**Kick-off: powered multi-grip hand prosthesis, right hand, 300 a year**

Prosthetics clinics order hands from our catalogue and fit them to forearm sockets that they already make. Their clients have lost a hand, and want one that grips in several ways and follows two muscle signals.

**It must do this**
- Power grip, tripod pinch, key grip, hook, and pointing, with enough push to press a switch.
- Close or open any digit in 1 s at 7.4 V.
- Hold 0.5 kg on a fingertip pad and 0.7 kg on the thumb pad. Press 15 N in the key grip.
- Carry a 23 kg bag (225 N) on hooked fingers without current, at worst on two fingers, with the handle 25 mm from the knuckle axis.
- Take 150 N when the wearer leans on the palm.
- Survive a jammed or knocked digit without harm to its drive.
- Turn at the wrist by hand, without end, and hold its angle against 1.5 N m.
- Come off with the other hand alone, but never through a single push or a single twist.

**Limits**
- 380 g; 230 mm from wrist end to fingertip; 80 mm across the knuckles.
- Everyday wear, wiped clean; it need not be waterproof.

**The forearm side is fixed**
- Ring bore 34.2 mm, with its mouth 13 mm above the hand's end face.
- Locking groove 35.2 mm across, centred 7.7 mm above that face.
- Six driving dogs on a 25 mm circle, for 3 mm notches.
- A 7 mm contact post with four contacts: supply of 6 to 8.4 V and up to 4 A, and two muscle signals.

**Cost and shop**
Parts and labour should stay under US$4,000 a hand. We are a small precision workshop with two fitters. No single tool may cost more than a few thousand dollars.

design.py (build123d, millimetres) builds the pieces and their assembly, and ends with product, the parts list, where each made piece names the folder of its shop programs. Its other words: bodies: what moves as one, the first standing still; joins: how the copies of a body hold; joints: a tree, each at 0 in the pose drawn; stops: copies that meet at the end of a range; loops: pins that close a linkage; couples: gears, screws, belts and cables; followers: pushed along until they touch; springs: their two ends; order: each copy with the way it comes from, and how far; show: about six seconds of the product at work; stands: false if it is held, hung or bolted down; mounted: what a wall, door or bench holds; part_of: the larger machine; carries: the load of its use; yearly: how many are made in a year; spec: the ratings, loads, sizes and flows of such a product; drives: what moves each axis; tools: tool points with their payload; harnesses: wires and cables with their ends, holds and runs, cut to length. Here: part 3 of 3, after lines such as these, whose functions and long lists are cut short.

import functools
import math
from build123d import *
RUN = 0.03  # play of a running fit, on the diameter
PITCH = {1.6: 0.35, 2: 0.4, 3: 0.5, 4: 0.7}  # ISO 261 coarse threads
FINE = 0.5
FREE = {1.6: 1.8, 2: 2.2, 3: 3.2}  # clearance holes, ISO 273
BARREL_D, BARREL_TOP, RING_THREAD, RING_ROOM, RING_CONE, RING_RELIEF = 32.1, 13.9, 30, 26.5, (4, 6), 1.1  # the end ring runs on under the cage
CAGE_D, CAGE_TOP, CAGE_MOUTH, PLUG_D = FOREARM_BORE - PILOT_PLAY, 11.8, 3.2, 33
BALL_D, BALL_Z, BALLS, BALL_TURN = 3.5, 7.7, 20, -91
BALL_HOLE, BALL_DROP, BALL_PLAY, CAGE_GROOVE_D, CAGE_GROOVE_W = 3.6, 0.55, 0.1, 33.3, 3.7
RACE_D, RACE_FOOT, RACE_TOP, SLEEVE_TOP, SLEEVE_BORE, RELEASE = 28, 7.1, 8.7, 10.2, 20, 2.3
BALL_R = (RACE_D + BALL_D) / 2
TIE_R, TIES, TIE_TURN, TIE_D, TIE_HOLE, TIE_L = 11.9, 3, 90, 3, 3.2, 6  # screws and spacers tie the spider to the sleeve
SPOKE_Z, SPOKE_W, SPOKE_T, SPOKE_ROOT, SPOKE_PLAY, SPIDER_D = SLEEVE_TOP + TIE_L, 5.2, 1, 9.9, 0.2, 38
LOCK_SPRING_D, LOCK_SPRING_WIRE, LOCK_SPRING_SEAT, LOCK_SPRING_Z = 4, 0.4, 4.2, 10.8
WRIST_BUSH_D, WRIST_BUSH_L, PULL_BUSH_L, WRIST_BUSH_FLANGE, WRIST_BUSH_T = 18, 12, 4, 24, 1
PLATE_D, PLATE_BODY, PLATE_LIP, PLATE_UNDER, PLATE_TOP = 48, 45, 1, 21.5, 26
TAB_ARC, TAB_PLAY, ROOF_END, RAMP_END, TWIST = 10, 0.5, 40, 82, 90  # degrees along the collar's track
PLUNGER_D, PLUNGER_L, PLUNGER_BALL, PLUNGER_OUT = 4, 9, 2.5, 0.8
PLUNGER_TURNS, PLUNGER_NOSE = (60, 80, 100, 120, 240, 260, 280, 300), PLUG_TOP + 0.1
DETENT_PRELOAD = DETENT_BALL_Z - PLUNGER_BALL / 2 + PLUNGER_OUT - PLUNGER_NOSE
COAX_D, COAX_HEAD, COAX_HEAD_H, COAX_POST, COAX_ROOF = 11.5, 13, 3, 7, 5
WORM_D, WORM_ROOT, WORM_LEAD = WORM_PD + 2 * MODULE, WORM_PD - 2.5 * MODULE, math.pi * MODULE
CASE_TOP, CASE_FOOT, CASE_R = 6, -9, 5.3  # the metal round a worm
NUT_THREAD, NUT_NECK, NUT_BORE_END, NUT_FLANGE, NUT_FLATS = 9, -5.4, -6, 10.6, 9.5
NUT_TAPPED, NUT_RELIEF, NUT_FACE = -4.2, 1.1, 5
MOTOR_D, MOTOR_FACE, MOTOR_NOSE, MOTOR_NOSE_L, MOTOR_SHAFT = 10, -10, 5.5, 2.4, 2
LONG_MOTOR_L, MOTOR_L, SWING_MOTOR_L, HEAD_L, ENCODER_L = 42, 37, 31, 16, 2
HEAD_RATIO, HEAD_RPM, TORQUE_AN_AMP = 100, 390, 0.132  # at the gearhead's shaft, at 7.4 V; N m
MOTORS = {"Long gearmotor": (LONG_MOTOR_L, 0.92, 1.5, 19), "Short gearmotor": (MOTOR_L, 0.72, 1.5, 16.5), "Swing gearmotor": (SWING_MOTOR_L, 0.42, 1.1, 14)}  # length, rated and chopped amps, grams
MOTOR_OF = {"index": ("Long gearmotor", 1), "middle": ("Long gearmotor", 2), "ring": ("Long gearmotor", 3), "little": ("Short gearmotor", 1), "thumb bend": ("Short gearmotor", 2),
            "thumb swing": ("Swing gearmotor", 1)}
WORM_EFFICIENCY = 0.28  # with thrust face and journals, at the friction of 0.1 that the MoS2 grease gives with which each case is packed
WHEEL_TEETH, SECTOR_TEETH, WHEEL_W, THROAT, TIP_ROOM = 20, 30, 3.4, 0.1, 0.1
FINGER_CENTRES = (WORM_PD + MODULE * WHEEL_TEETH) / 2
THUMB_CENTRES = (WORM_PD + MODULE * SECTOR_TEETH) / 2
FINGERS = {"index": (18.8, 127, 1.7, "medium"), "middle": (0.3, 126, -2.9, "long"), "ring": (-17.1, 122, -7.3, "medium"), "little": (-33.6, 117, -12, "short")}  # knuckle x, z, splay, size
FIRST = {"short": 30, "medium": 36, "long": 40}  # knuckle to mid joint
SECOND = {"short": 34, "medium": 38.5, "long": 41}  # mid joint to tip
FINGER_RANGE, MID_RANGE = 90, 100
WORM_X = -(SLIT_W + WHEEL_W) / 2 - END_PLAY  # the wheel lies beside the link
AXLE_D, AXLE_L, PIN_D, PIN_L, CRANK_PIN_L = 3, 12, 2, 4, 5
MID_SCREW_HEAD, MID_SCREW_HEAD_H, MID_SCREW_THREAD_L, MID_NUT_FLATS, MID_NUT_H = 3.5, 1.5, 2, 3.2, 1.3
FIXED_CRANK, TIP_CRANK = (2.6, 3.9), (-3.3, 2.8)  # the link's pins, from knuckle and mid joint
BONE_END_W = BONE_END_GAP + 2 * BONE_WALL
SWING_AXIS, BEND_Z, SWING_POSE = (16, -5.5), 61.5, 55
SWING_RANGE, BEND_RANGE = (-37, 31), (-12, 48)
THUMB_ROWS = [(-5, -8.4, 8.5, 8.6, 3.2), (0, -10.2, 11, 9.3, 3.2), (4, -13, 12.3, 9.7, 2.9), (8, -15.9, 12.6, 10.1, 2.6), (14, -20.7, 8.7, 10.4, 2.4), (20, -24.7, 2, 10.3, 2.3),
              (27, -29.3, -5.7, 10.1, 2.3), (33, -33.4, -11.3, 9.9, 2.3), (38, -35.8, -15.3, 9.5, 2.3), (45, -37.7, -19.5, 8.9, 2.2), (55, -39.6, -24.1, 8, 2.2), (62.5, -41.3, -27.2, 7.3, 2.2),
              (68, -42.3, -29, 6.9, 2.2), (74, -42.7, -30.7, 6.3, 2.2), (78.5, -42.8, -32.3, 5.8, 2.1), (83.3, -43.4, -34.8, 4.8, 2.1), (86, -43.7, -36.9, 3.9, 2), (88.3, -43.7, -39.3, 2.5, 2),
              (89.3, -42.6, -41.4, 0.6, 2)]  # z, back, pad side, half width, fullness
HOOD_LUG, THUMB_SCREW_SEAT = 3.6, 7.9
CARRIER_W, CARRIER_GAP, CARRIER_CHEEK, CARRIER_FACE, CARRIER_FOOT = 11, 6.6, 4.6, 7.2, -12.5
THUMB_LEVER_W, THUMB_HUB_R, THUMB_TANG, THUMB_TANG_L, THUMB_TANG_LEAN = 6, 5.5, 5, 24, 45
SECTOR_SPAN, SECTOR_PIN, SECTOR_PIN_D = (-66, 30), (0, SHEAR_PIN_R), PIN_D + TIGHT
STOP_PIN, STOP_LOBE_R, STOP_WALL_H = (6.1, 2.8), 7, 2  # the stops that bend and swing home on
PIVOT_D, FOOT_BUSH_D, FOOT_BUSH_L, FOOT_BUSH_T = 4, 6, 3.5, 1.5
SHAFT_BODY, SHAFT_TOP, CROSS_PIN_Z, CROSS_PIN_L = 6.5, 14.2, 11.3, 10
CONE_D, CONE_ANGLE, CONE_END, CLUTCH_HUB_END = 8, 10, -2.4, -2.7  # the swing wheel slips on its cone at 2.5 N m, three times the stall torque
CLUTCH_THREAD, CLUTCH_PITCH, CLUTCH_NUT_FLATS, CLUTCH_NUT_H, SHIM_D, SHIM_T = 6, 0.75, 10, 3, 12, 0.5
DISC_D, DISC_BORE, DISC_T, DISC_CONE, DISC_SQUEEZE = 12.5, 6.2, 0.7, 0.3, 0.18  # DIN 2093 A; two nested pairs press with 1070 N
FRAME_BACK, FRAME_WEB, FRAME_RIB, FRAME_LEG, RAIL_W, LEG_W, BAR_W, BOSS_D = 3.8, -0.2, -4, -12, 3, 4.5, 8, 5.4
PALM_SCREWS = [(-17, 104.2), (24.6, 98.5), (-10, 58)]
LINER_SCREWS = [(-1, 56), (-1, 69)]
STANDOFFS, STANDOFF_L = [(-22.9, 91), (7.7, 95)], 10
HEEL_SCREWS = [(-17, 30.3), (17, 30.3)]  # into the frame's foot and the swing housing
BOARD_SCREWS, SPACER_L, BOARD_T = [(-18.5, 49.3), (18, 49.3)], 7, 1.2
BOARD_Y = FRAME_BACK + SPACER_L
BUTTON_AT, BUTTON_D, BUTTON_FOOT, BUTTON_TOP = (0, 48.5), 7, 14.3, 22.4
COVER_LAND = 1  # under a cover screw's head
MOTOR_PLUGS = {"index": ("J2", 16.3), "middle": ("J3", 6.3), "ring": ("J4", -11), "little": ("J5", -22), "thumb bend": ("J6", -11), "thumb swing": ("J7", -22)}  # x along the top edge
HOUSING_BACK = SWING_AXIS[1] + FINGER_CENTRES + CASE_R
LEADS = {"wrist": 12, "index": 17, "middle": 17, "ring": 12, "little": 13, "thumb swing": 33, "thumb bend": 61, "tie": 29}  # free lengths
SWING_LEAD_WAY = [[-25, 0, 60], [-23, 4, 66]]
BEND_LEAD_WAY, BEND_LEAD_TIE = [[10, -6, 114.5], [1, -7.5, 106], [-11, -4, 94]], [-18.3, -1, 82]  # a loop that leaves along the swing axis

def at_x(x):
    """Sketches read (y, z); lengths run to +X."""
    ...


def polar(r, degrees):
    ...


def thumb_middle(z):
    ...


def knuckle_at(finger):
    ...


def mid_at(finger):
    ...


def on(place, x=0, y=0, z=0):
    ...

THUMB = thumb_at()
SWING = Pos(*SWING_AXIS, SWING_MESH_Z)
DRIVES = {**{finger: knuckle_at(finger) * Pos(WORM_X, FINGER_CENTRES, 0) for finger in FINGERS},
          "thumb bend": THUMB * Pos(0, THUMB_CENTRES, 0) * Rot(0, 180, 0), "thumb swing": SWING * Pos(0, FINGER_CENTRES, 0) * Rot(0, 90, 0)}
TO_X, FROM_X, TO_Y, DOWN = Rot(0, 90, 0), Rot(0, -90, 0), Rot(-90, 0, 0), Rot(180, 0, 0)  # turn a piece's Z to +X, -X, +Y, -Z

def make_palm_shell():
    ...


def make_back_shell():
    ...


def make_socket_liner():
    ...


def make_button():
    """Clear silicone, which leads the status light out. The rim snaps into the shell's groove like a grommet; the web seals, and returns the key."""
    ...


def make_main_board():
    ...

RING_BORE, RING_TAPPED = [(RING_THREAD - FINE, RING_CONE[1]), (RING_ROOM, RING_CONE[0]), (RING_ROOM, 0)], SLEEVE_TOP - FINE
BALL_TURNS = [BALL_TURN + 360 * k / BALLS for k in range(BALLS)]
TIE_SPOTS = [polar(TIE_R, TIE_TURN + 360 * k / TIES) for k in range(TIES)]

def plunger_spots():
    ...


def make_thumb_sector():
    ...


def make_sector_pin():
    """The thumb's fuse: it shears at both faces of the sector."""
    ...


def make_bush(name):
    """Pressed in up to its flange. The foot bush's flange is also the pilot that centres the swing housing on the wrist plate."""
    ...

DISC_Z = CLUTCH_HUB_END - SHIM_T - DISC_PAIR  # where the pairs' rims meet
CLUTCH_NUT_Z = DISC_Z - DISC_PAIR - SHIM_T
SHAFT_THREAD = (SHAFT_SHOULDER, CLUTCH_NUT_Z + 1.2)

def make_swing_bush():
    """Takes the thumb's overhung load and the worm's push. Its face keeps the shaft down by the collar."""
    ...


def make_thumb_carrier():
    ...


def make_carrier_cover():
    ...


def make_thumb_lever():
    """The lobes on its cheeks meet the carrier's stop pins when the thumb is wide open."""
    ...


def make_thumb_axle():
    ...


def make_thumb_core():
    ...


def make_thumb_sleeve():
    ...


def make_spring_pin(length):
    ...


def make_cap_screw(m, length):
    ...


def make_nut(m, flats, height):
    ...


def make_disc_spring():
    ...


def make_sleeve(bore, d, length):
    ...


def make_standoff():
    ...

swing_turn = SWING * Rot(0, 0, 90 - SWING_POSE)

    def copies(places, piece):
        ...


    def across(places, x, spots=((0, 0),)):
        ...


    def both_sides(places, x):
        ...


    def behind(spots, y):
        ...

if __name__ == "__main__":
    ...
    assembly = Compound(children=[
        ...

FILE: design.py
        *copies([swing_turn * Pos(0, 0, z) for z in (CLUTCH_HUB_END - SHIM_T, CLUTCH_NUT_Z)], make_sleeve(CLUTCH_THREAD + RUN, SHIM_D, SHIM_T)),  # Clutch shim
        *copies([swing_turn * Pos(0, 0, DISC_Z + z) * turn for z, turn in ((DISC_T, Rot()), (0, Rot()), (0, DOWN), (-DISC_T, DOWN))], make_disc_spring()),  # Disc spring
        *copies([swing_turn * Pos(0, 0, CLUTCH_NUT_Z - k * CLUTCH_NUT_H) for k in (1, 2)], make_nut(CLUTCH_THREAD, CLUTCH_NUT_FLATS, CLUTCH_NUT_H)),  # Clutch nut
        swing_turn * Pos(CROSS_PIN_L / 2, 0, CROSS_PIN_Z) * TO_X * make_spring_pin(CROSS_PIN_L),  # Cross pin-1
        SWING * make_swing_bush(),  # Swing bush-1
        Pos(*SWING_AXIS, PLATE_TOP - FOOT_BUSH_L) * make_bush("Foot bush"),  # Foot bush-1
        THUMB * make_thumb_carrier(),  # Thumb carrier-1
        THUMB * make_carrier_cover(),  # Carrier cover-1
        *copies(both_sides([THUMB], CARRIER_GAP / 2), make_bush("Thumb bush")),  # Thumb bush
        *copies(both_sides([THUMB * Pos(0, *STOP_PIN)], WHEEL_W / 2 + 0.15 + PIN_L), make_spring_pin(PIN_L)),  # Stop pin
        THUMB * make_thumb_lever(),  # Thumb lever-1
        THUMB * at_x(0).location * make_thumb_sector(),  # Thumb worm sector-1
        *copies(across([THUMB], -THUMB_LEVER_W / 2, [SECTOR_PIN]), make_sector_pin()),  # Sector pin
        THUMB * TO_X * make_thumb_axle(),  # Thumb axle-1
        THUMB * make_thumb_core(),  # Thumb core-1
        THUMB * make_thumb_sleeve(),  # Thumb sleeve-1
        *copies(both_sides([THUMB], THUMB_SCREW_SEAT), make_cap_screw(1.6, 4)),  # Thumb screw
        Location() * make_palm_shell(),  # Palm shell-1
        *copies(behind(PALM_SCREWS, FRAME_WEB) + behind(BOARD_SCREWS[1:], BOARD_Y), make_sleeve(2, 3, -4)),  # Insert
        *copies(behind(PALM_SCREWS, FRAME_BACK - 2), make_cap_screw(2, 6)),  # Palm screw
        Location() * make_socket_liner(),  # Socket liner-1
        *copies(behind(LINER_SCREWS, FRAME_BACK + 2), make_cap_screw(2, 6)),  # Liner screw
        Plane((0, BOARD_Y, 0), x_dir=(-1, 0, 0), z_dir=(0, 1, 0)).location * make_main_board(),  # Main board-1
        *copies(behind(BOARD_SCREWS[:1], FRAME_BACK), make_sleeve(FREE[2], 4, SPACER_L)),  # Board spacer
        *copies(behind(BOARD_SCREWS[:1], BOARD_Y + BOARD_T), make_cap_screw(2, 12)),  # Spacer screw
        *copies(behind(BOARD_SCREWS[1:], BOARD_Y + BOARD_T), make_cap_screw(2, 5)),  # Board screw
        *copies([place * Rot(0, 0, turn) for place, turn in zip(behind(STANDOFFS, FRAME_BACK), (-10, 0))], make_standoff()),  # Standoff
        Location() * make_back_shell(),  # Back shell-1
        *copies(behind([BUTTON_AT], BUTTON_FOOT), make_button()),  # Button
        *copies(behind(STANDOFFS, FRAME_BACK + STANDOFF_L + COVER_LAND), make_cap_screw(2, 4)),  # Cover screw
        *copies(behind(HEEL_SCREWS[:1], FRAME_BACK + 2) + behind(HEEL_SCREWS[1:], HOUSING_BACK + 2), make_cap_screw(2, 6)),  # Heel screw
    ])


# ================================================================ product
def spot(place, x=0, y=0, z=0):
    return [round(v, 4) for v in on(place, x, y, z)]


def toward(place, x=0, y=0, z=0):
    return [round(v, 6) for v in on(place, x, y, z) - on(place)]


def put(names, place=Location(), x=0, y=0, z=0, **more):
    """A step of the assembly: the copies come from (x, y, z) away, in the axes of a place."""
    step = {"put": [names] if isinstance(names, str) else names, **more}
    travel = math.hypot(x, y, z)
    return {**step, "from": toward(place, x / travel, y / travel, z / travel), "travel": travel} if travel else step


def numbered(name, first, last):
    return [f"{name}-{k}" for k in range(first, last + 1)]


def thread(male, d, place, z0, z1, pitch=FINE):
    return {"male": male, "d": d, "pitch": pitch, "from": spot(place, z=z0), "to": spot(place, z=z1)}


def made(name, material, finish, **more):
    return {name: {"folder": name.lower().replace(" ", "_"), "material": material, "finish": finish, **more}}


def unit(name, material, finish, grams, **more):
    return {"bought": name, "material": material, "finish": finish, "grams": grams, **more}


HAND = Location()
ALLOY, BRONZE = "aluminium 7075-T6", "phosphor bronze"
NYLON_BLACK, RUBBER_BLACK, ANODISED = "#222427 plastic", "#1f2124 rubber", "#1d1e20 anodised"
PLUNGER = "ball plunger M4 x 9, slot, steel, heavy spring, 12 to 18 N, with locking patch"
NOSE_THREAD = [thread(True, MOTOR_NOSE, HAND, MOTOR_FACE, MOTOR_FACE + MOTOR_NOSE_L)]

pieces = {
    **made("Palm shell", "PA12", NYLON_BLACK), **made("Back shell", "PA12", NYLON_BLACK), **made("Socket liner", "PA12", NYLON_BLACK),
    **made("Knurled collar", "PA12", "#1d1e20 plastic"), **made("Collar keeper", "PA12", NYLON_BLACK), **made("Button", "silicone", "clear"),
    **made("Frame", ALLOY, "aluminium"), **made("Main board", "FR4", "green plastic"),
    **made("Wrist plate", ALLOY, ANODISED), **made("Ball cage", ALLOY, ANODISED), **made("Lock spider", ALLOY, ANODISED),
    **made("Plug body", ALLOY, "aluminium", threads=[thread(True, RING_THREAD, HAND, SLEEVE_TOP, BARREL_TOP - RING_RELIEF)]),
    **made("End ring", "stainless steel 420", "stainless steel", threads=[thread(False, RING_THREAD, HAND, RING_TAPPED, BARREL_TOP)]),
    **made("Lock sleeve", "stainless steel 420", "stainless steel"), **made("Detent ring", "stainless steel 420", "stainless steel"),
    **made("Worm", "stainless steel 420", "steel"), **made("Axle sleeve", "stainless steel 420", "stainless steel"), **made("Thrust bush", BRONZE, "bronze"),
    **made("Motor nut", BRONZE, "bronze", threads=[thread(True, NUT_THREAD, HAND, CASE_FOOT + NUT_RELIEF, NUT_NECK), thread(False, MOTOR_NOSE, HAND, MOTOR_FACE, NUT_BORE_END - NUT_RELIEF)]),
    **made("Knuckle block", ALLOY, "aluminium", threads=[thread(False, NUT_THREAD, Pos(WORM_X, FINGER_CENTRES, 0), CASE_FOOT, NUT_TAPPED)]),
    **made("Finger worm wheel", BRONZE, "bronze"), **made("Swing worm wheel", BRONZE, "bronze"), **made("Thumb worm sector", BRONZE, "bronze"),
    **made("Swing shaft", "alloy steel 42CrMo4", "dark grey steel", threads=[thread(True, CLUTCH_THREAD, HAND, *SHAFT_THREAD, CLUTCH_PITCH)]),
    **made("Knuckle bush", BRONZE, "bronze"), **made("Mid bush", BRONZE, "bronze"), **made("Thumb bush", BRONZE, "bronze"), **made("Foot bush", BRONZE, "bronze"), **made("Swing bush", BRONZE, "bronze"),
    **made("Gear cover", "stainless steel 304", "stainless steel"), **made("Tip lever", ALLOY, "aluminium"),
    **made("Swing housing", ALLOY, ANODISED, threads=[thread(False, NUT_THREAD, Pos(0, FINGER_CENTRES, 0) * TO_X, CASE_FOOT, NUT_TAPPED)]),
    **made("Thumb carrier", ALLOY, ANODISED, threads=[thread(False, NUT_THREAD, Pos(0, THUMB_CENTRES, 0) * DOWN, CASE_FOOT, NUT_TAPPED)]),
    **made("Thumb axle", "stainless steel 303", "stainless steel"), **made("Sector pin", "brass C360", "brass"),
    **made("Thumb lever", ALLOY, ANODISED), **made("Carrier cover", "PA12", NYLON_BLACK),
    **made("Thumb core", "PA12", NYLON_BLACK), **made("Thumb sleeve", "silicone", RUBBER_BLACK),
    "Coaxial socket": unit("coaxial socket for a prosthetic quick-disconnect wrist, four gilded slip contacts, 4 A, flange with two ears, six leads", "acetal (POM)", "black plastic", 4),
    "Socket screw": {"bought": "ISO4762 M2x6"}, "Clutch nut": {"bought": "ISO4035 M6x0.75"}, "Clutch shim": unit("shim ring DIN 988 6 x 12 x 0.5, hardened", "spring steel", "steel", 0.33),
    "Disc spring": unit("disc spring DIN 2093 A, 12.5 x 6.2 x 0.7, 660 N", "spring steel 51CrV4", "dark grey steel", 0.51),
    **{name: unit(f"flanged plain bush 16 x 18 x {length}, flange 24, plastic", "filled pa6 with solid lubricant", "dark grey plastic", grams)
       for name, length, grams in (("Wrist bush", WRIST_BUSH_L, 1.2), ("Pull bush", PULL_BUSH_L, 0.6))},
    "Thrust washer": unit("shim ring DIN 988 16 x 22 x 1, stainless", "stainless steel", "stainless steel", 1.4),
    "Lock spring": unit("compression spring 0.4 x 4, 4 active coils, free length 7.8, 1.2 N/mm, stainless", "stainless spring steel", "stainless steel", 0.07, flexible=True),
    "Collar spacer": unit("round spacer M1.6 x 6, bore 1.7, outside 3, stainless", "stainless steel", "stainless steel", 0.23), "Collar screw": {"bought": "ISO4762 M1.6x10"},
    "Circlip": unit("shaft circlip DIN 471 16 x 1, groove 15.2 x 1.1", "spring steel", "blackened spring steel", 0.756, flexible=True),
    "Ball plunger": unit(PLUNGER, "mild steel", "blackened steel", 0.67, threads=[thread(True, PLUNGER_D, HAND, -PLUNGER_L, 0, PITCH[PLUNGER_D])]),
    "Plunger ball": unit(PLUNGER, "hardened steel", "hardened steel", 0.064),
    "Locking ball": {"bought": "BALL 3.5"},
    "Knuckle axle": unit("hardened dowel pin 3 m6 x 12, steel, ISO 8734", "hardened steel, 60 HRC", "ground steel", 0.67),
    "Crank pin": unit("hardened dowel pin 2 m6 x 5, steel, ISO 8734", "hardened steel, 60 HRC", "ground steel", 0.12), "Frame dowel": {"bought": "ISO2338 2x6"},
    "Mid screw": unit("socket shoulder screw, shoulder 2 x 7, M1.6 x 2 with locking patch, hardened stainless", "hardened stainless steel", "blackened steel", 0.3,
                      threads=[thread(True, 1.6, HAND, -BONE_END_W, -BONE_END_W - MID_SCREW_THREAD_L, PITCH[1.6])]),
    "Mid nut": {"bought": "ISO4032 M1.6", "finish": "blackened steel"},
    "Link pin": unit("coiled spring pin ISO 8750 2 x 4, stainless", "stainless spring steel", "stainless steel", 0.07),
    "Drive pin": unit("parallel pin DIN 7 2 m6 x 5, brass, as a shear pin", "brass", "brass", 0.14),
    **{name: unit(f"slotted spring pin ISO 8752 2 x {length}, heavy duty, 2.82 kN", "spring steel", "blackened steel", round(0.015 * length, 2))
       for name, length in (("Stop pin", PIN_L), ("Cross pin", CROSS_PIN_L))},
    "Insert": {"bought": "INSERT M2x4"}, "Board spacer": unit("round spacer M2 x 7, bore 2.2, outside 4, nylon", "PA6", "white plastic", 0.07),
    "Standoff": unit("male-female hexagon standoff M2 x 10 + 3, 4 across flats, brass", "brass", "brass", 1.16,
                     threads=[thread(True, 2, HAND, -0.6, -3, PITCH[2]), thread(False, 2, HAND, STANDOFF_L, STANDOFF_L - 4, PITCH[2])]),
    "Wrist screw": {"bought": "ISO10642 M3x10"}, "Finger screw": {"bought": "ISO4762 M2x10"}, "Palm screw": {"bought": "ISO4762 M2x6"}, "Liner screw": {"bought": "ISO4762 M2x6"},
    "Spacer screw": {"bought": "ISO4762 M2x12"}, "Board screw": {"bought": "ISO4762 M2x5"},
    **{name: {"bought": size, "finish": "blackened steel"} for name, size in (("Cover screw", "ISO4762 M2x4"), ("Heel screw", "ISO4762 M2x6"), ("Tip screw", "ISO4762 M1.6x5"), ("Thumb screw", "ISO4762 M1.6x4"))},
}
for name, (_, rated, chopped, grams) in MOTORS.items():
    sold_as = (f"planetary gear motor 10 mm, {HEAD_RATIO}:1, coreless 7.4 V, {HEAD_RPM} rpm, {TORQUE_AN_AMP * rated:.3f} N m rated, {TORQUE_AN_AMP * chopped:.3f} N m at {chopped} A, "
               "threaded nose with locking patch, shaft with two flats, Hall encoder, six leads")
    pieces |= {name: unit(sold_as, "steel", "dark grey steel", grams, threads=NOSE_THREAD), f"{name} shaft": unit(sold_as, "steel", "steel", 0.19)}
for size in map(str.capitalize, FIRST):
    pieces |= {**made(f"{size} bone", ALLOY, "aluminium"), **made(f"{size} finger shell", "PA12", NYLON_BLACK), **made(f"{size} link", "stainless spring steel 301", "stainless steel"),
               **made(f"{size} tip core", "PA12", NYLON_BLACK), **made(f"{size} tip cover", "silicone", RUBBER_BLACK)}

CLUTCH = ["Swing worm wheel-1", "Clutch shim-1", *numbered("Disc spring", 1, 4), "Clutch shim-2", *numbered("Clutch nut", 1, 2)]
bodies = {
    "plug": ["Plug body-1", "Ball cage-1", "End ring-1", "Detent ring-1", "Wrist bush-1", "Pull bush-1", *numbered("Lock spring", 1, TIES)],
    "collar": ["Knurled collar-1", "Collar keeper-1"],
    "lock": ["Lock spider-1", "Lock sleeve-1", *numbered("Collar spacer", 1, TIES), *numbered("Collar screw", 1, TIES)],
    "palm": ["Wrist plate-1", "Thrust washer-1", "Circlip-1", "Coaxial socket-1", "Frame-1", "Swing housing-1", "Swing bush-1", "Foot bush-1", "Palm shell-1", "Back shell-1",
             "Socket liner-1", "Main board-1", "Board spacer-1", "Spacer screw-1", "Board screw-1", "Button-1", *numbered("Wrist screw", 1, 5), *numbered("Insert", 1, 4), *numbered("Palm screw", 1, 3),
             *numbered("Ball plunger", 1, len(PLUNGER_TURNS)), *[copy for name in ("Socket screw", "Frame dowel", "Liner screw", "Standoff", "Cover screw", "Heel screw") for copy in numbered(name, 1, 2)]],
    "thumb carrier": ["Thumb carrier-1", "Carrier cover-1", "Swing shaft-1", "Cross pin-1", *numbered("Thumb bush", 1, 2), *numbered("Stop pin", 1, 2), *CLUTCH],
    "thumb": ["Thumb lever-1", "Thumb worm sector-1", "Thumb axle-1", "Thumb core-1", "Thumb sleeve-1", "Sector pin-1", *numbered("Thumb screw", 1, 2)],
}
joins = [["Wrist bush-1", "Plug body-1", "press"], ["Pull bush-1", "Plug body-1", "press"], ["Ball cage-1", "End ring-1", "glue"], ["Foot bush-1", "Wrist plate-1", "press"],
         ["Swing bush-1", "Swing housing-1", "glue"], ["Cross pin-1", "Swing shaft-1", "press"], ["Cross pin-1", "Thumb carrier-1", "press"],
         ["Carrier cover-1", "Thumb carrier-1", "glue"], ["Thumb axle-1", "Thumb lever-1", "press"], ["Thumb sleeve-1", "Thumb core-1", "overmould"], ["Button-1", "Back shell-1", "snap"],
         ["Sector pin-1", "Thumb lever-1", "press"], ["Sector pin-1", "Thumb worm sector-1", "press"], ["Collar keeper-1", "Knurled collar-1", "glue"]]
joins += [["Insert-4", "Socket liner-1", "press"], *[[insert, "Palm shell-1", "press"] for insert in numbered("Insert", 1, 3)]]  # knurled, and melted in
# Every thread in metal has a dry locking patch, which cannot run into a bearing. On a motor's nose it holds about 0.5 N m, over twice the stall torque
joints = [{"name": "wrist", "type": "hinge", "on": "plug", "moves": "palm", "at": [0, 0, CAGE_TOP], "axis": [0, 0, 1], "holds_by": ["Plunger ball-1", "Detent ring-1"]},
          {"name": "release", "type": "slide", "on": "plug", "moves": "lock", "at": [0, 0, SLEEVE_TOP], "axis": [0, 0, -1], "range": [0, RELEASE]},
          {"name": "twist", "type": "hinge", "on": "lock", "moves": "collar", "at": [0, 0, SPOKE_Z + SPOKE_T], "axis": [0, 0, -1], "range": [0, TWIST], "holds_by": ["Knurled collar-1", "Detent ring-1"]},
          {"name": "thumb swing", "type": "hinge", "on": "palm", "moves": "thumb carrier", "at": spot(SWING), "axis": [0, 0, -1], "range": list(SWING_RANGE)},
          {"name": "thumb bend", "type": "hinge", "on": "thumb carrier", "moves": "thumb", "at": spot(THUMB), "axis": toward(THUMB, x=1), "range": list(BEND_RANGE)}]
# When the supply comes on, no drive moves: the worms keep the grip until a muscle signal comes, and each encoder goes on from its saved count.
# A count is set anew only when the wearer runs that drive open: it goes the last degrees at a third of its current, until metal meets metal.
# This also takes up a slip of the swing's clutch. A drive without a valid count still moves only on a signal, and slowly.
stops = [{"joint": "release", "at": 0, "between": ["Lock sleeve-1", "Plug body-1"]}, {"joint": "release", "at": RELEASE, "between": ["Lock spider-1", "Plug body-1"]},
         *[{"joint": "twist", "at": end, "between": ["Knurled collar-1", "Detent ring-1"]} for end in (0, TWIST)],
         *[{"joint": "thumb swing", "at": end, "between": ["Thumb carrier-1", "Swing housing-1"]} for end in SWING_RANGE],
         {"joint": "thumb bend", "at": BEND_RANGE[1], "between": ["Thumb lever-1", "Stop pin-1"]}]
springs = [{"copy": f"Lock spring-{k}", "from": ["plug", [*at, LOCK_SPRING_Z]], "to": ["lock", [*at, SPOKE_Z]]} for k, at in enumerate(TIE_SPOTS, 1)]
followers = [{"joint": "release", "between": ["Knurled collar-1", "Detent ring-1"], "toward": -1}]
loops, couples, drive_list, tools = [], [], [], []
for k, turn in enumerate(BALL_TURNS, 1):  # the lip of the forearm's ring presses the freed balls in
    bodies[f"locking ball {k}"] = [f"Locking ball-{k}"]
    joints.append({"name": f"ball {k}", "type": "slide", "on": "plug", "moves": f"locking ball {k}", "at": [*polar(BALL_R, turn), BALL_Z], "axis": [*polar(-1, turn), 0],
                   "range": [-BALL_PLAY, BALL_DROP], "after": {"twist": TWIST}, "holds_by": "load"})
for k, at in enumerate(plunger_spots(), 1):
    bodies[f"detent ball {k}"] = [f"Plunger ball-{k}"]
    joints.append({"name": f"detent {k}", "type": "slide", "on": "palm", "moves": f"detent ball {k}", "at": [*at, PLATE_UNDER], "axis": [0, 0, 1], "range": [round(end - DETENT_PRELOAD, 2) for end in (0, PLUNGER_OUT)]})
    followers.append({"joint": f"detent {k}", "between": [f"Plunger ball-{k}", "Detent ring-1"], "toward": -1})
for k in (1, 2):
    joins += [[f"{pin}-{k}", f"{seat}-1", "press"] for pin, seat in (("Frame dowel", "Wrist plate"), ("Thumb bush", "Thumb carrier"), ("Stop pin", "Thumb carrier"))]


def worm_drive(joint, body, housing, wheel, ratio):
    """Enters one gearmotor with its worm, and gives the steps that fit it once the wheel is in."""
    k, place = list(DRIVES).index(joint) + 1, DRIVES[joint]
    name, nth = MOTOR_OF[joint]
    motor = [f"{name}-{nth}", f"{name} shaft-{nth}"]
    rated, peak = (round(amps * TORQUE_AN_AMP * abs(ratio) * WORM_EFFICIENCY, 2) for amps in MOTORS[name][1:3])
    bodies[body] += [motor[0], f"Motor nut-{k}", f"Thrust bush-{k}"]
    bodies[f"{joint} worm"] = [f"Worm-{k}", motor[1]]
    joins.append([f"Thrust bush-{k}", housing, "press"])
    joints.append({"name": f"{joint} worm", "type": "hinge", "on": body, "moves": f"{joint} worm", "at": spot(place), "axis": toward(place, z=1)})
    couples.append({"follows": f"{joint} worm", "drive": joint, "ratio": ratio, "between": [f"Worm-{k}", wheel]})
    drive_list.append({"joint": joint, "by": motor, "rated": rated, "peak": peak, "speed": 6 * HEAD_RPM / abs(ratio)})
    return [put(f"Worm-{k}", place, z=-32, lead=WORM_LEAD, at=spot(place)), put(f"Motor nut-{k}", place, z=-22), put(motor, place, z=-22)]

def finger_module(k, finger):
    """Enters one finger with its drive, and gives the group in which it is built."""
    size, root, mid = FINGERS[finger][3], knuckle_at(finger), mid_at(finger)
    nth = [f for f in FINGERS if FINGERS[f][3] == size].index(finger) + 1
    bone, shell, link, core, cover = (f"{size.capitalize()} {name}-{nth}" for name in ("bone", "finger shell", "link", "tip core", "tip cover"))
    block, wheel, lever, sleeve, bush = (f"{name}-{k}" for name in ("Knuckle block", "Finger worm wheel", "Tip lever", "Axle sleeve", "Knuckle bush"))
    drive_pins, mid_bushes, screws = (numbered(name, 2 * k - 1, 2 * k) for name in ("Drive pin", "Mid bush", "Finger screw"))
    bodies["palm"] += [block, sleeve, f"Gear cover-{k}", f"Knuckle axle-{k}", f"Crank pin-{k}", *screws]
    bodies[finger] = [bone, shell, wheel, bush, f"Mid screw-{k}", f"Mid nut-{k}", *drive_pins]
    bodies[f"{finger} tip"] = [lever, core, cover, f"Link pin-{k}", f"Tip screw-{k}", *mid_bushes]
    bodies[f"{finger} link"] = [link]
    pressed = {block: [sleeve, f"Crank pin-{k}"], bone: [bush], wheel: drive_pins, lever: [*mid_bushes, f"Link pin-{k}"]}
    joins.extend([pin, seat, "press"] for seat, pins in pressed.items() for pin in pins)
    joins.extend([[f"Gear cover-{k}", block, "glue"], [cover, core, "overmould"]])
    axle = toward(root, x=1)
    joints.extend([{"name": finger, "type": "hinge", "on": "palm", "moves": finger, "at": spot(root), "axis": axle, "range": [0, FINGER_RANGE]},
                   {"name": f"{finger} mid", "type": "hinge", "on": finger, "moves": f"{finger} tip", "at": spot(mid), "axis": axle},
                   {"name": f"{finger} link", "type": "hinge", "on": "palm", "moves": f"{finger} link", "at": spot(root, 0, *FIXED_CRANK), "axis": axle}])
    stops.append({"joint": finger, "at": 0, "between": [bone, block]})
    loops.append({"between": [f"{finger} link", f"{finger} tip"], "at": spot(mid, 0, *TIP_CRANK), "axis": axle})
    tools.append({"on": cover, "at": spot(mid, 0, -7, SECOND[size] - 6), "payload_kg": 0.5})
    return {"group": finger, "steps": [
        put(block), put(f"Thrust bush-{k}", root, z=-30), put(sleeve, root, x=8), put(link, root, y=-8, z=8), put(f"Crank pin-{k}", root, x=10), put(wheel, root, x=-10), put(f"Gear cover-{k}", root, x=-6),
        {"group": f"{finger} bone", "steps": [put(bone), put(bush, root, x=4)]}, put(f"@{finger} bone", root, y=-14),
        put(f"Knuckle axle-{k}", root, x=16), put(drive_pins, root, x=-8),
        {"group": f"{finger} lever", "steps": [put(lever), put(mid_bushes[0], root, x=4), put(mid_bushes[1], root, x=-4)]},
        put(f"@{finger} lever", root, y=14), put(f"Link pin-{k}", root, x=8), put(shell, root, z=70),
        put(f"Mid nut-{k}", root, x=5), put(f"Mid screw-{k}", root, x=-13),
        {"group": f"{finger} tip", "steps": [put(core), put(cover, in_place="poured")]}, put(f"@{finger} tip", root, z=20), put(f"Tip screw-{k}", root, y=10),
        *worm_drive(finger, "palm", block, wheel, -WHEEL_TEETH)]}


tang_y, tang_z = polar(40, 90 + THUMB_TANG_LEAN)
*swing_worm, swing_motor = worm_drive("thumb swing", "palm", "Swing housing-1", "Swing worm wheel-1", -WHEEL_TEETH)
order = [
    put("Wrist plate-1"), put("Coaxial socket-1", z=26), put(numbered("Socket screw", 1, 2), z=10), put("Foot bush-1", z=8), put(numbered("Frame dowel", 1, 2), z=8),
    *[put([f"Ball plunger-{k}", f"Plunger ball-{k}"], z=10) for k in range(1, len(PLUNGER_TURNS) + 1)],  # screwed in against a gauge
    {"group": "swing drive", "steps": [
        put("Swing housing-1"), put("Thrust bush-6", x=-20), put("Swing bush-1", z=-24),
        {"group": "swing shaft", "steps": [put("Swing shaft-1"), *[put(copy, z=-24) for copy in CLUTCH]]},
        put("@swing shaft", z=-32), *swing_worm]},
    put("@swing drive", z=12), put("Frame-1", z=8), put(numbered("Wrist screw", 1, 5), z=-20), swing_motor,
    {"group": "plug", "steps": [
        put("Plug body-1"), put("Lock sleeve-1", z=-8), put("Pull bush-1", z=-6), put(numbered("Collar spacer", 1, TIES), z=12), put(numbered("Lock spring", 1, TIES), z=12),
        put("Lock spider-1", z=8), put(numbered("Collar screw", 1, TIES), z=20), put("Knurled collar-1", z=8), put("Detent ring-1", z=10), put("Wrist bush-1", z=20), put("Collar keeper-1", z=8),
        {"group": "cage", "steps": [put("End ring-1"), put("Ball cage-1", z=-14), *[put(f"Locking ball-{k}", Rot(0, 0, turn), x=-6) for k, turn in enumerate(BALL_TURNS, 1)]]},  # set in grease
        put("@cage", z=-14)]},
    put("@plug", z=-26), put("Thrust washer-1", z=-8), put("Circlip-1", z=-8),
    {"group": "bend drive", "steps": [
        put("Thumb carrier-1"), put("Thrust bush-5", z=20), *[put(f"{name}-{k}", THUMB, x=x) for name in ("Thumb bush", "Stop pin") for k, x in ((1, 6), (2, -6))],
        {"group": "thumb lever", "steps": [put("Thumb lever-1"), put("Thumb worm sector-1", THUMB, y=12, z=-12), put("Sector pin-1", THUMB, x=8)]}, put("@thumb lever", THUMB, y=-18),
        put("Thumb axle-1", THUMB, x=16), put("Carrier cover-1", THUMB, y=-6, z=-6),
        *worm_drive("thumb bend", "thumb carrier", "Thumb carrier-1", "Thumb worm sector-1", SECTOR_TEETH)]},
    put("@bend drive", z=8), put("Cross pin-1", THUMB, x=14),
    {"group": "liner", "steps": [put("Socket liner-1"), put("Insert-4", y=8)]}, put("@liner", y=20), put(numbered("Liner screw", 1, 2), y=10),
    {"group": "palm shell", "steps": [put("Palm shell-1"), put(numbered("Insert", 1, 3), y=8)]}, put("@palm shell", path=[[0, -10, 0], [-3, -3, 0], [0, -35, 0]]), put(numbered("Palm screw", 1, 3), y=10),
    put(numbered("Standoff", 1, 2), y=8), put("Board spacer-1", y=8), put("Main board-1", y=20), put(["Spacer screw-1", "Board screw-1"], y=16),
    *[step for k, finger in enumerate(FINGERS, 1) for step in (finger_module(k, finger), put(f"@{finger}", y=30), put(numbered("Finger screw", 2 * k - 1, 2 * k), y=16))],
    {"group": "back shell", "steps": [put("Back shell-1"), put("Button-1", y=-10)]}, put("@back shell", y=35), put(numbered("Cover screw", 1, 2) + numbered("Heel screw", 1, 2), y=25),
    {"group": "thumb", "steps": [put("Thumb core-1"), put("Thumb sleeve-1", in_place="poured")]}, put("@thumb", THUMB, y=tang_y, z=tang_z),
    put("Thumb screw-1", THUMB, x=8), put("Thumb screw-2", THUMB, x=-8),
]


# Rails. VBAT: 7.4 V (6 to 8.4) from the forearm's two-cell pack, through the coaxial socket, the wrist lead, J1, fuse F1 (4 A) and the
#   reverse-polarity switch Q1; the controller keeps the motors' sum under 4 A. +3V3: regulator U5, 60 mA, for controller, radio and encoders.
#   U5 hangs on VHOLD: behind diode D2, 220 uF that the motors cannot drain carry it for 7 to 16 ms. U1 sees VBAT fall, stops the drives,
#   and writes the six counts to an erased flash page in under 1 ms.
# Motors, each chopped at 1.5 A (swing 1.1 A) and cut off after half a second's stall, and their encoders, on one six-wire lead each: index J2 and middle J3 from U2, ring J4 and
#   little J5 from U3, thumb bend J6 and thumb swing J7 from U4. The worms are the brakes. Shunts tell U1 each digit's force.
# Two muscle electrodes: wrist lead, J1.5 and J1.6, to U1's converter. Button SW1 has U1 put all three drivers to sleep; the forearm's
#   switch cuts their supply.
def motor_lead(joint, after, face=None, way=(), holds={}, sideways=False):
    """The six wires that come out of the end or the side of a gearmotor's encoder cap, crimped into a keyed JST SH plug."""
    axis, place, (name, nth) = joint.split()[-1].upper(), DRIVES[joint], MOTOR_OF[joint]
    length, rated = MOTORS[name][:2]
    wires = [(f"{axis}_M1", "red", rated), (f"{axis}_M2", "white", rated), ("+3V3", "blue", 0.005), (f"{axis}_A", "green", 0.001), (f"{axis}_B", "yellow", 0.001), ("GND", "black", 0.005)]
    outlet = place * Pos(0, 0, MOTOR_FACE - length) * (Pos(-MOTOR_D / 2, 0, ENCODER_L / 2) * FROM_X if sideways else DOWN)
    motor = {"on": f"{name}-{nth}", "by": "lead", "at": spot(outlet), "out": toward(outlet, z=1), "row": face or toward(place, x=1), "pitch": 1}
    return {"name": f"{joint.capitalize()} lead", "after": after, "holds": holds, "runs": [["motor", LEADS[joint], *way, "board"]],
            "ends": {"motor": motor, "board": {"board": "Main board-1", "ref": MOTOR_PLUGS[joint][0], "keyed": "by the socket's number, written on the plug"}},
            "wires": [[net, f"motor.{pin}", f"board.{pin}", f"AWG30 silicone {colour}", amps] for pin, (net, colour, amps) in enumerate(wires, 1)]}


WRIST_WIRES = [("VIN", "red", 1.8), ("VIN", "red", 1.8), ("GND", "black", 1.8), ("GND", "black", 1.8), ("EMG_OPEN", "white", 0.001), ("EMG_CLOSE", "grey", 0.001)]
harnesses = [
    {"name": "Wrist lead", "after": "Board screw-1", "runs": [["socket", LEADS["wrist"], "board"]],
     "ends": {"socket": {"on": "Coaxial socket-1", "by": "lead", "at": [0, COAX_HEAD / 2, PLATE_TOP + COAX_HEAD_H / 2], "out": [0, 1, 0], "row": [-1, 0, 0], "pitch": 1}, "board": {"board": "Main board-1", "ref": "J1"}},
     "wires": [[net, f"socket.{pin}", f"board.{pin}", f"AWG26 PTFE {colour}", amps] for pin, (net, colour, amps) in enumerate(WRIST_WIRES, 1)]},
    motor_lead("thumb swing", "Board screw-1", [0, 1, 0], SWING_LEAD_WAY, sideways=True),
    motor_lead("thumb bend", "Cross pin-1", [0, 1, 0], [*BEND_LEAD_WAY, "tie", LEADS["tie"]], {"tie": {"tie": "Frame-1", "at": BEND_LEAD_TIE, "along": [0, 0, -1]}}),
    *[motor_lead(finger, f"Finger screw-{2 * k}") for k, finger in enumerate(FINGERS, 1)],
]
harnesses[2]["ends"]["board"]["after"] = "Board screw-1"


def grip(fingers, swing, bend, seconds, wrist=0):
    return {"move": {**dict(zip(FINGERS, fingers)), "thumb swing": swing, "thumb bend": bend, "wrist": wrist}, "seconds": seconds}


THUMB_PAD = spot(THUMB, thumb_middle(THUMB_ROWS[-5][0]), THUMB_ROWS[-5][2], THUMB_ROWS[-5][0])
CASE_WEIGHT, HANDLE_ARM = 225, 0.025  # N and m: a 23 kg case in the hook grip hangs on the finger bones, at worst on two of them
product = {
    "name": "Myoelectric multi-grip hand prosthesis",
    "yearly": 300,
    "pieces": pieces, "bodies": bodies, "joins": joins, "joints": joints, "stops": stops, "loops": loops, "couples": couples, "followers": followers, "springs": springs, "drives": drive_list,
    "tools": tools + [{"on": "Thumb sleeve-1", "at": THUMB_PAD, "payload_kg": 0.7}],
    "order": order, "harnesses": harnesses,
    "show": [grip((0, 0, 0, 0), 31, 22, 0.8, -40), grip((43, 48, 76, 80), 31, 1, 0.8, -40), grip((0, 0, 0, 0), 31, 22, 0.8, -40), grip((42, 46, 48, 50), 22, 17, 0.6, -40),  # tripod, power
             grip((0, 85, 85, 85), -37, 15, 0.8), grip((50, 85, 85, 85), -37, 15, 0.5), grip((50, 85, 85, 85), -6, -11, 0.5), grip((0, 0, 0, 0), 0, 0, 0.9),  # pointing, key
             *[{"move": {"twist": turn}, "seconds": 0.5} for turn in (TWIST, 0)]],
    "stands": False, "mounted": ["End ring-1"], "part_of": "forearm prosthesis",  # the forearm's ring holds the end ring by its balls
    "carries": [{"on": [bodies[finger][0] for finger in FINGERS], "newtons": CASE_WEIGHT, "way": [0, 0, 1]}],
    "spec": {"grams": 380, "volts": 7.4,
             "work": [{"drive": drive["joint"], "by": "motor", "out": drive["joint"] + " mid", "travel": MID_RANGE, "newtons": 300, "rated": 1000 * drive["rated"]}
                      for drive in drive_list if drive["joint"] in FINGERS],
             "loads": [*[{"joint": finger, "newton_metres": round(CASE_WEIGHT / 2 * HANDLE_ARM, 1)} for finger in FINGERS], {"joint": "thumb bend", "newton_metres": 1.6},
                       {"on": "Frame-1", "newtons": 150, "way": [0, 1, 0], "at": [-10, FRAME_WEB, 105]},  # leaning on the palm
                       {"on": "Thumb sleeve-1", "newtons": 15, "way": toward(THUMB, y=-1), "at": THUMB_PAD}]},  # key grip
}
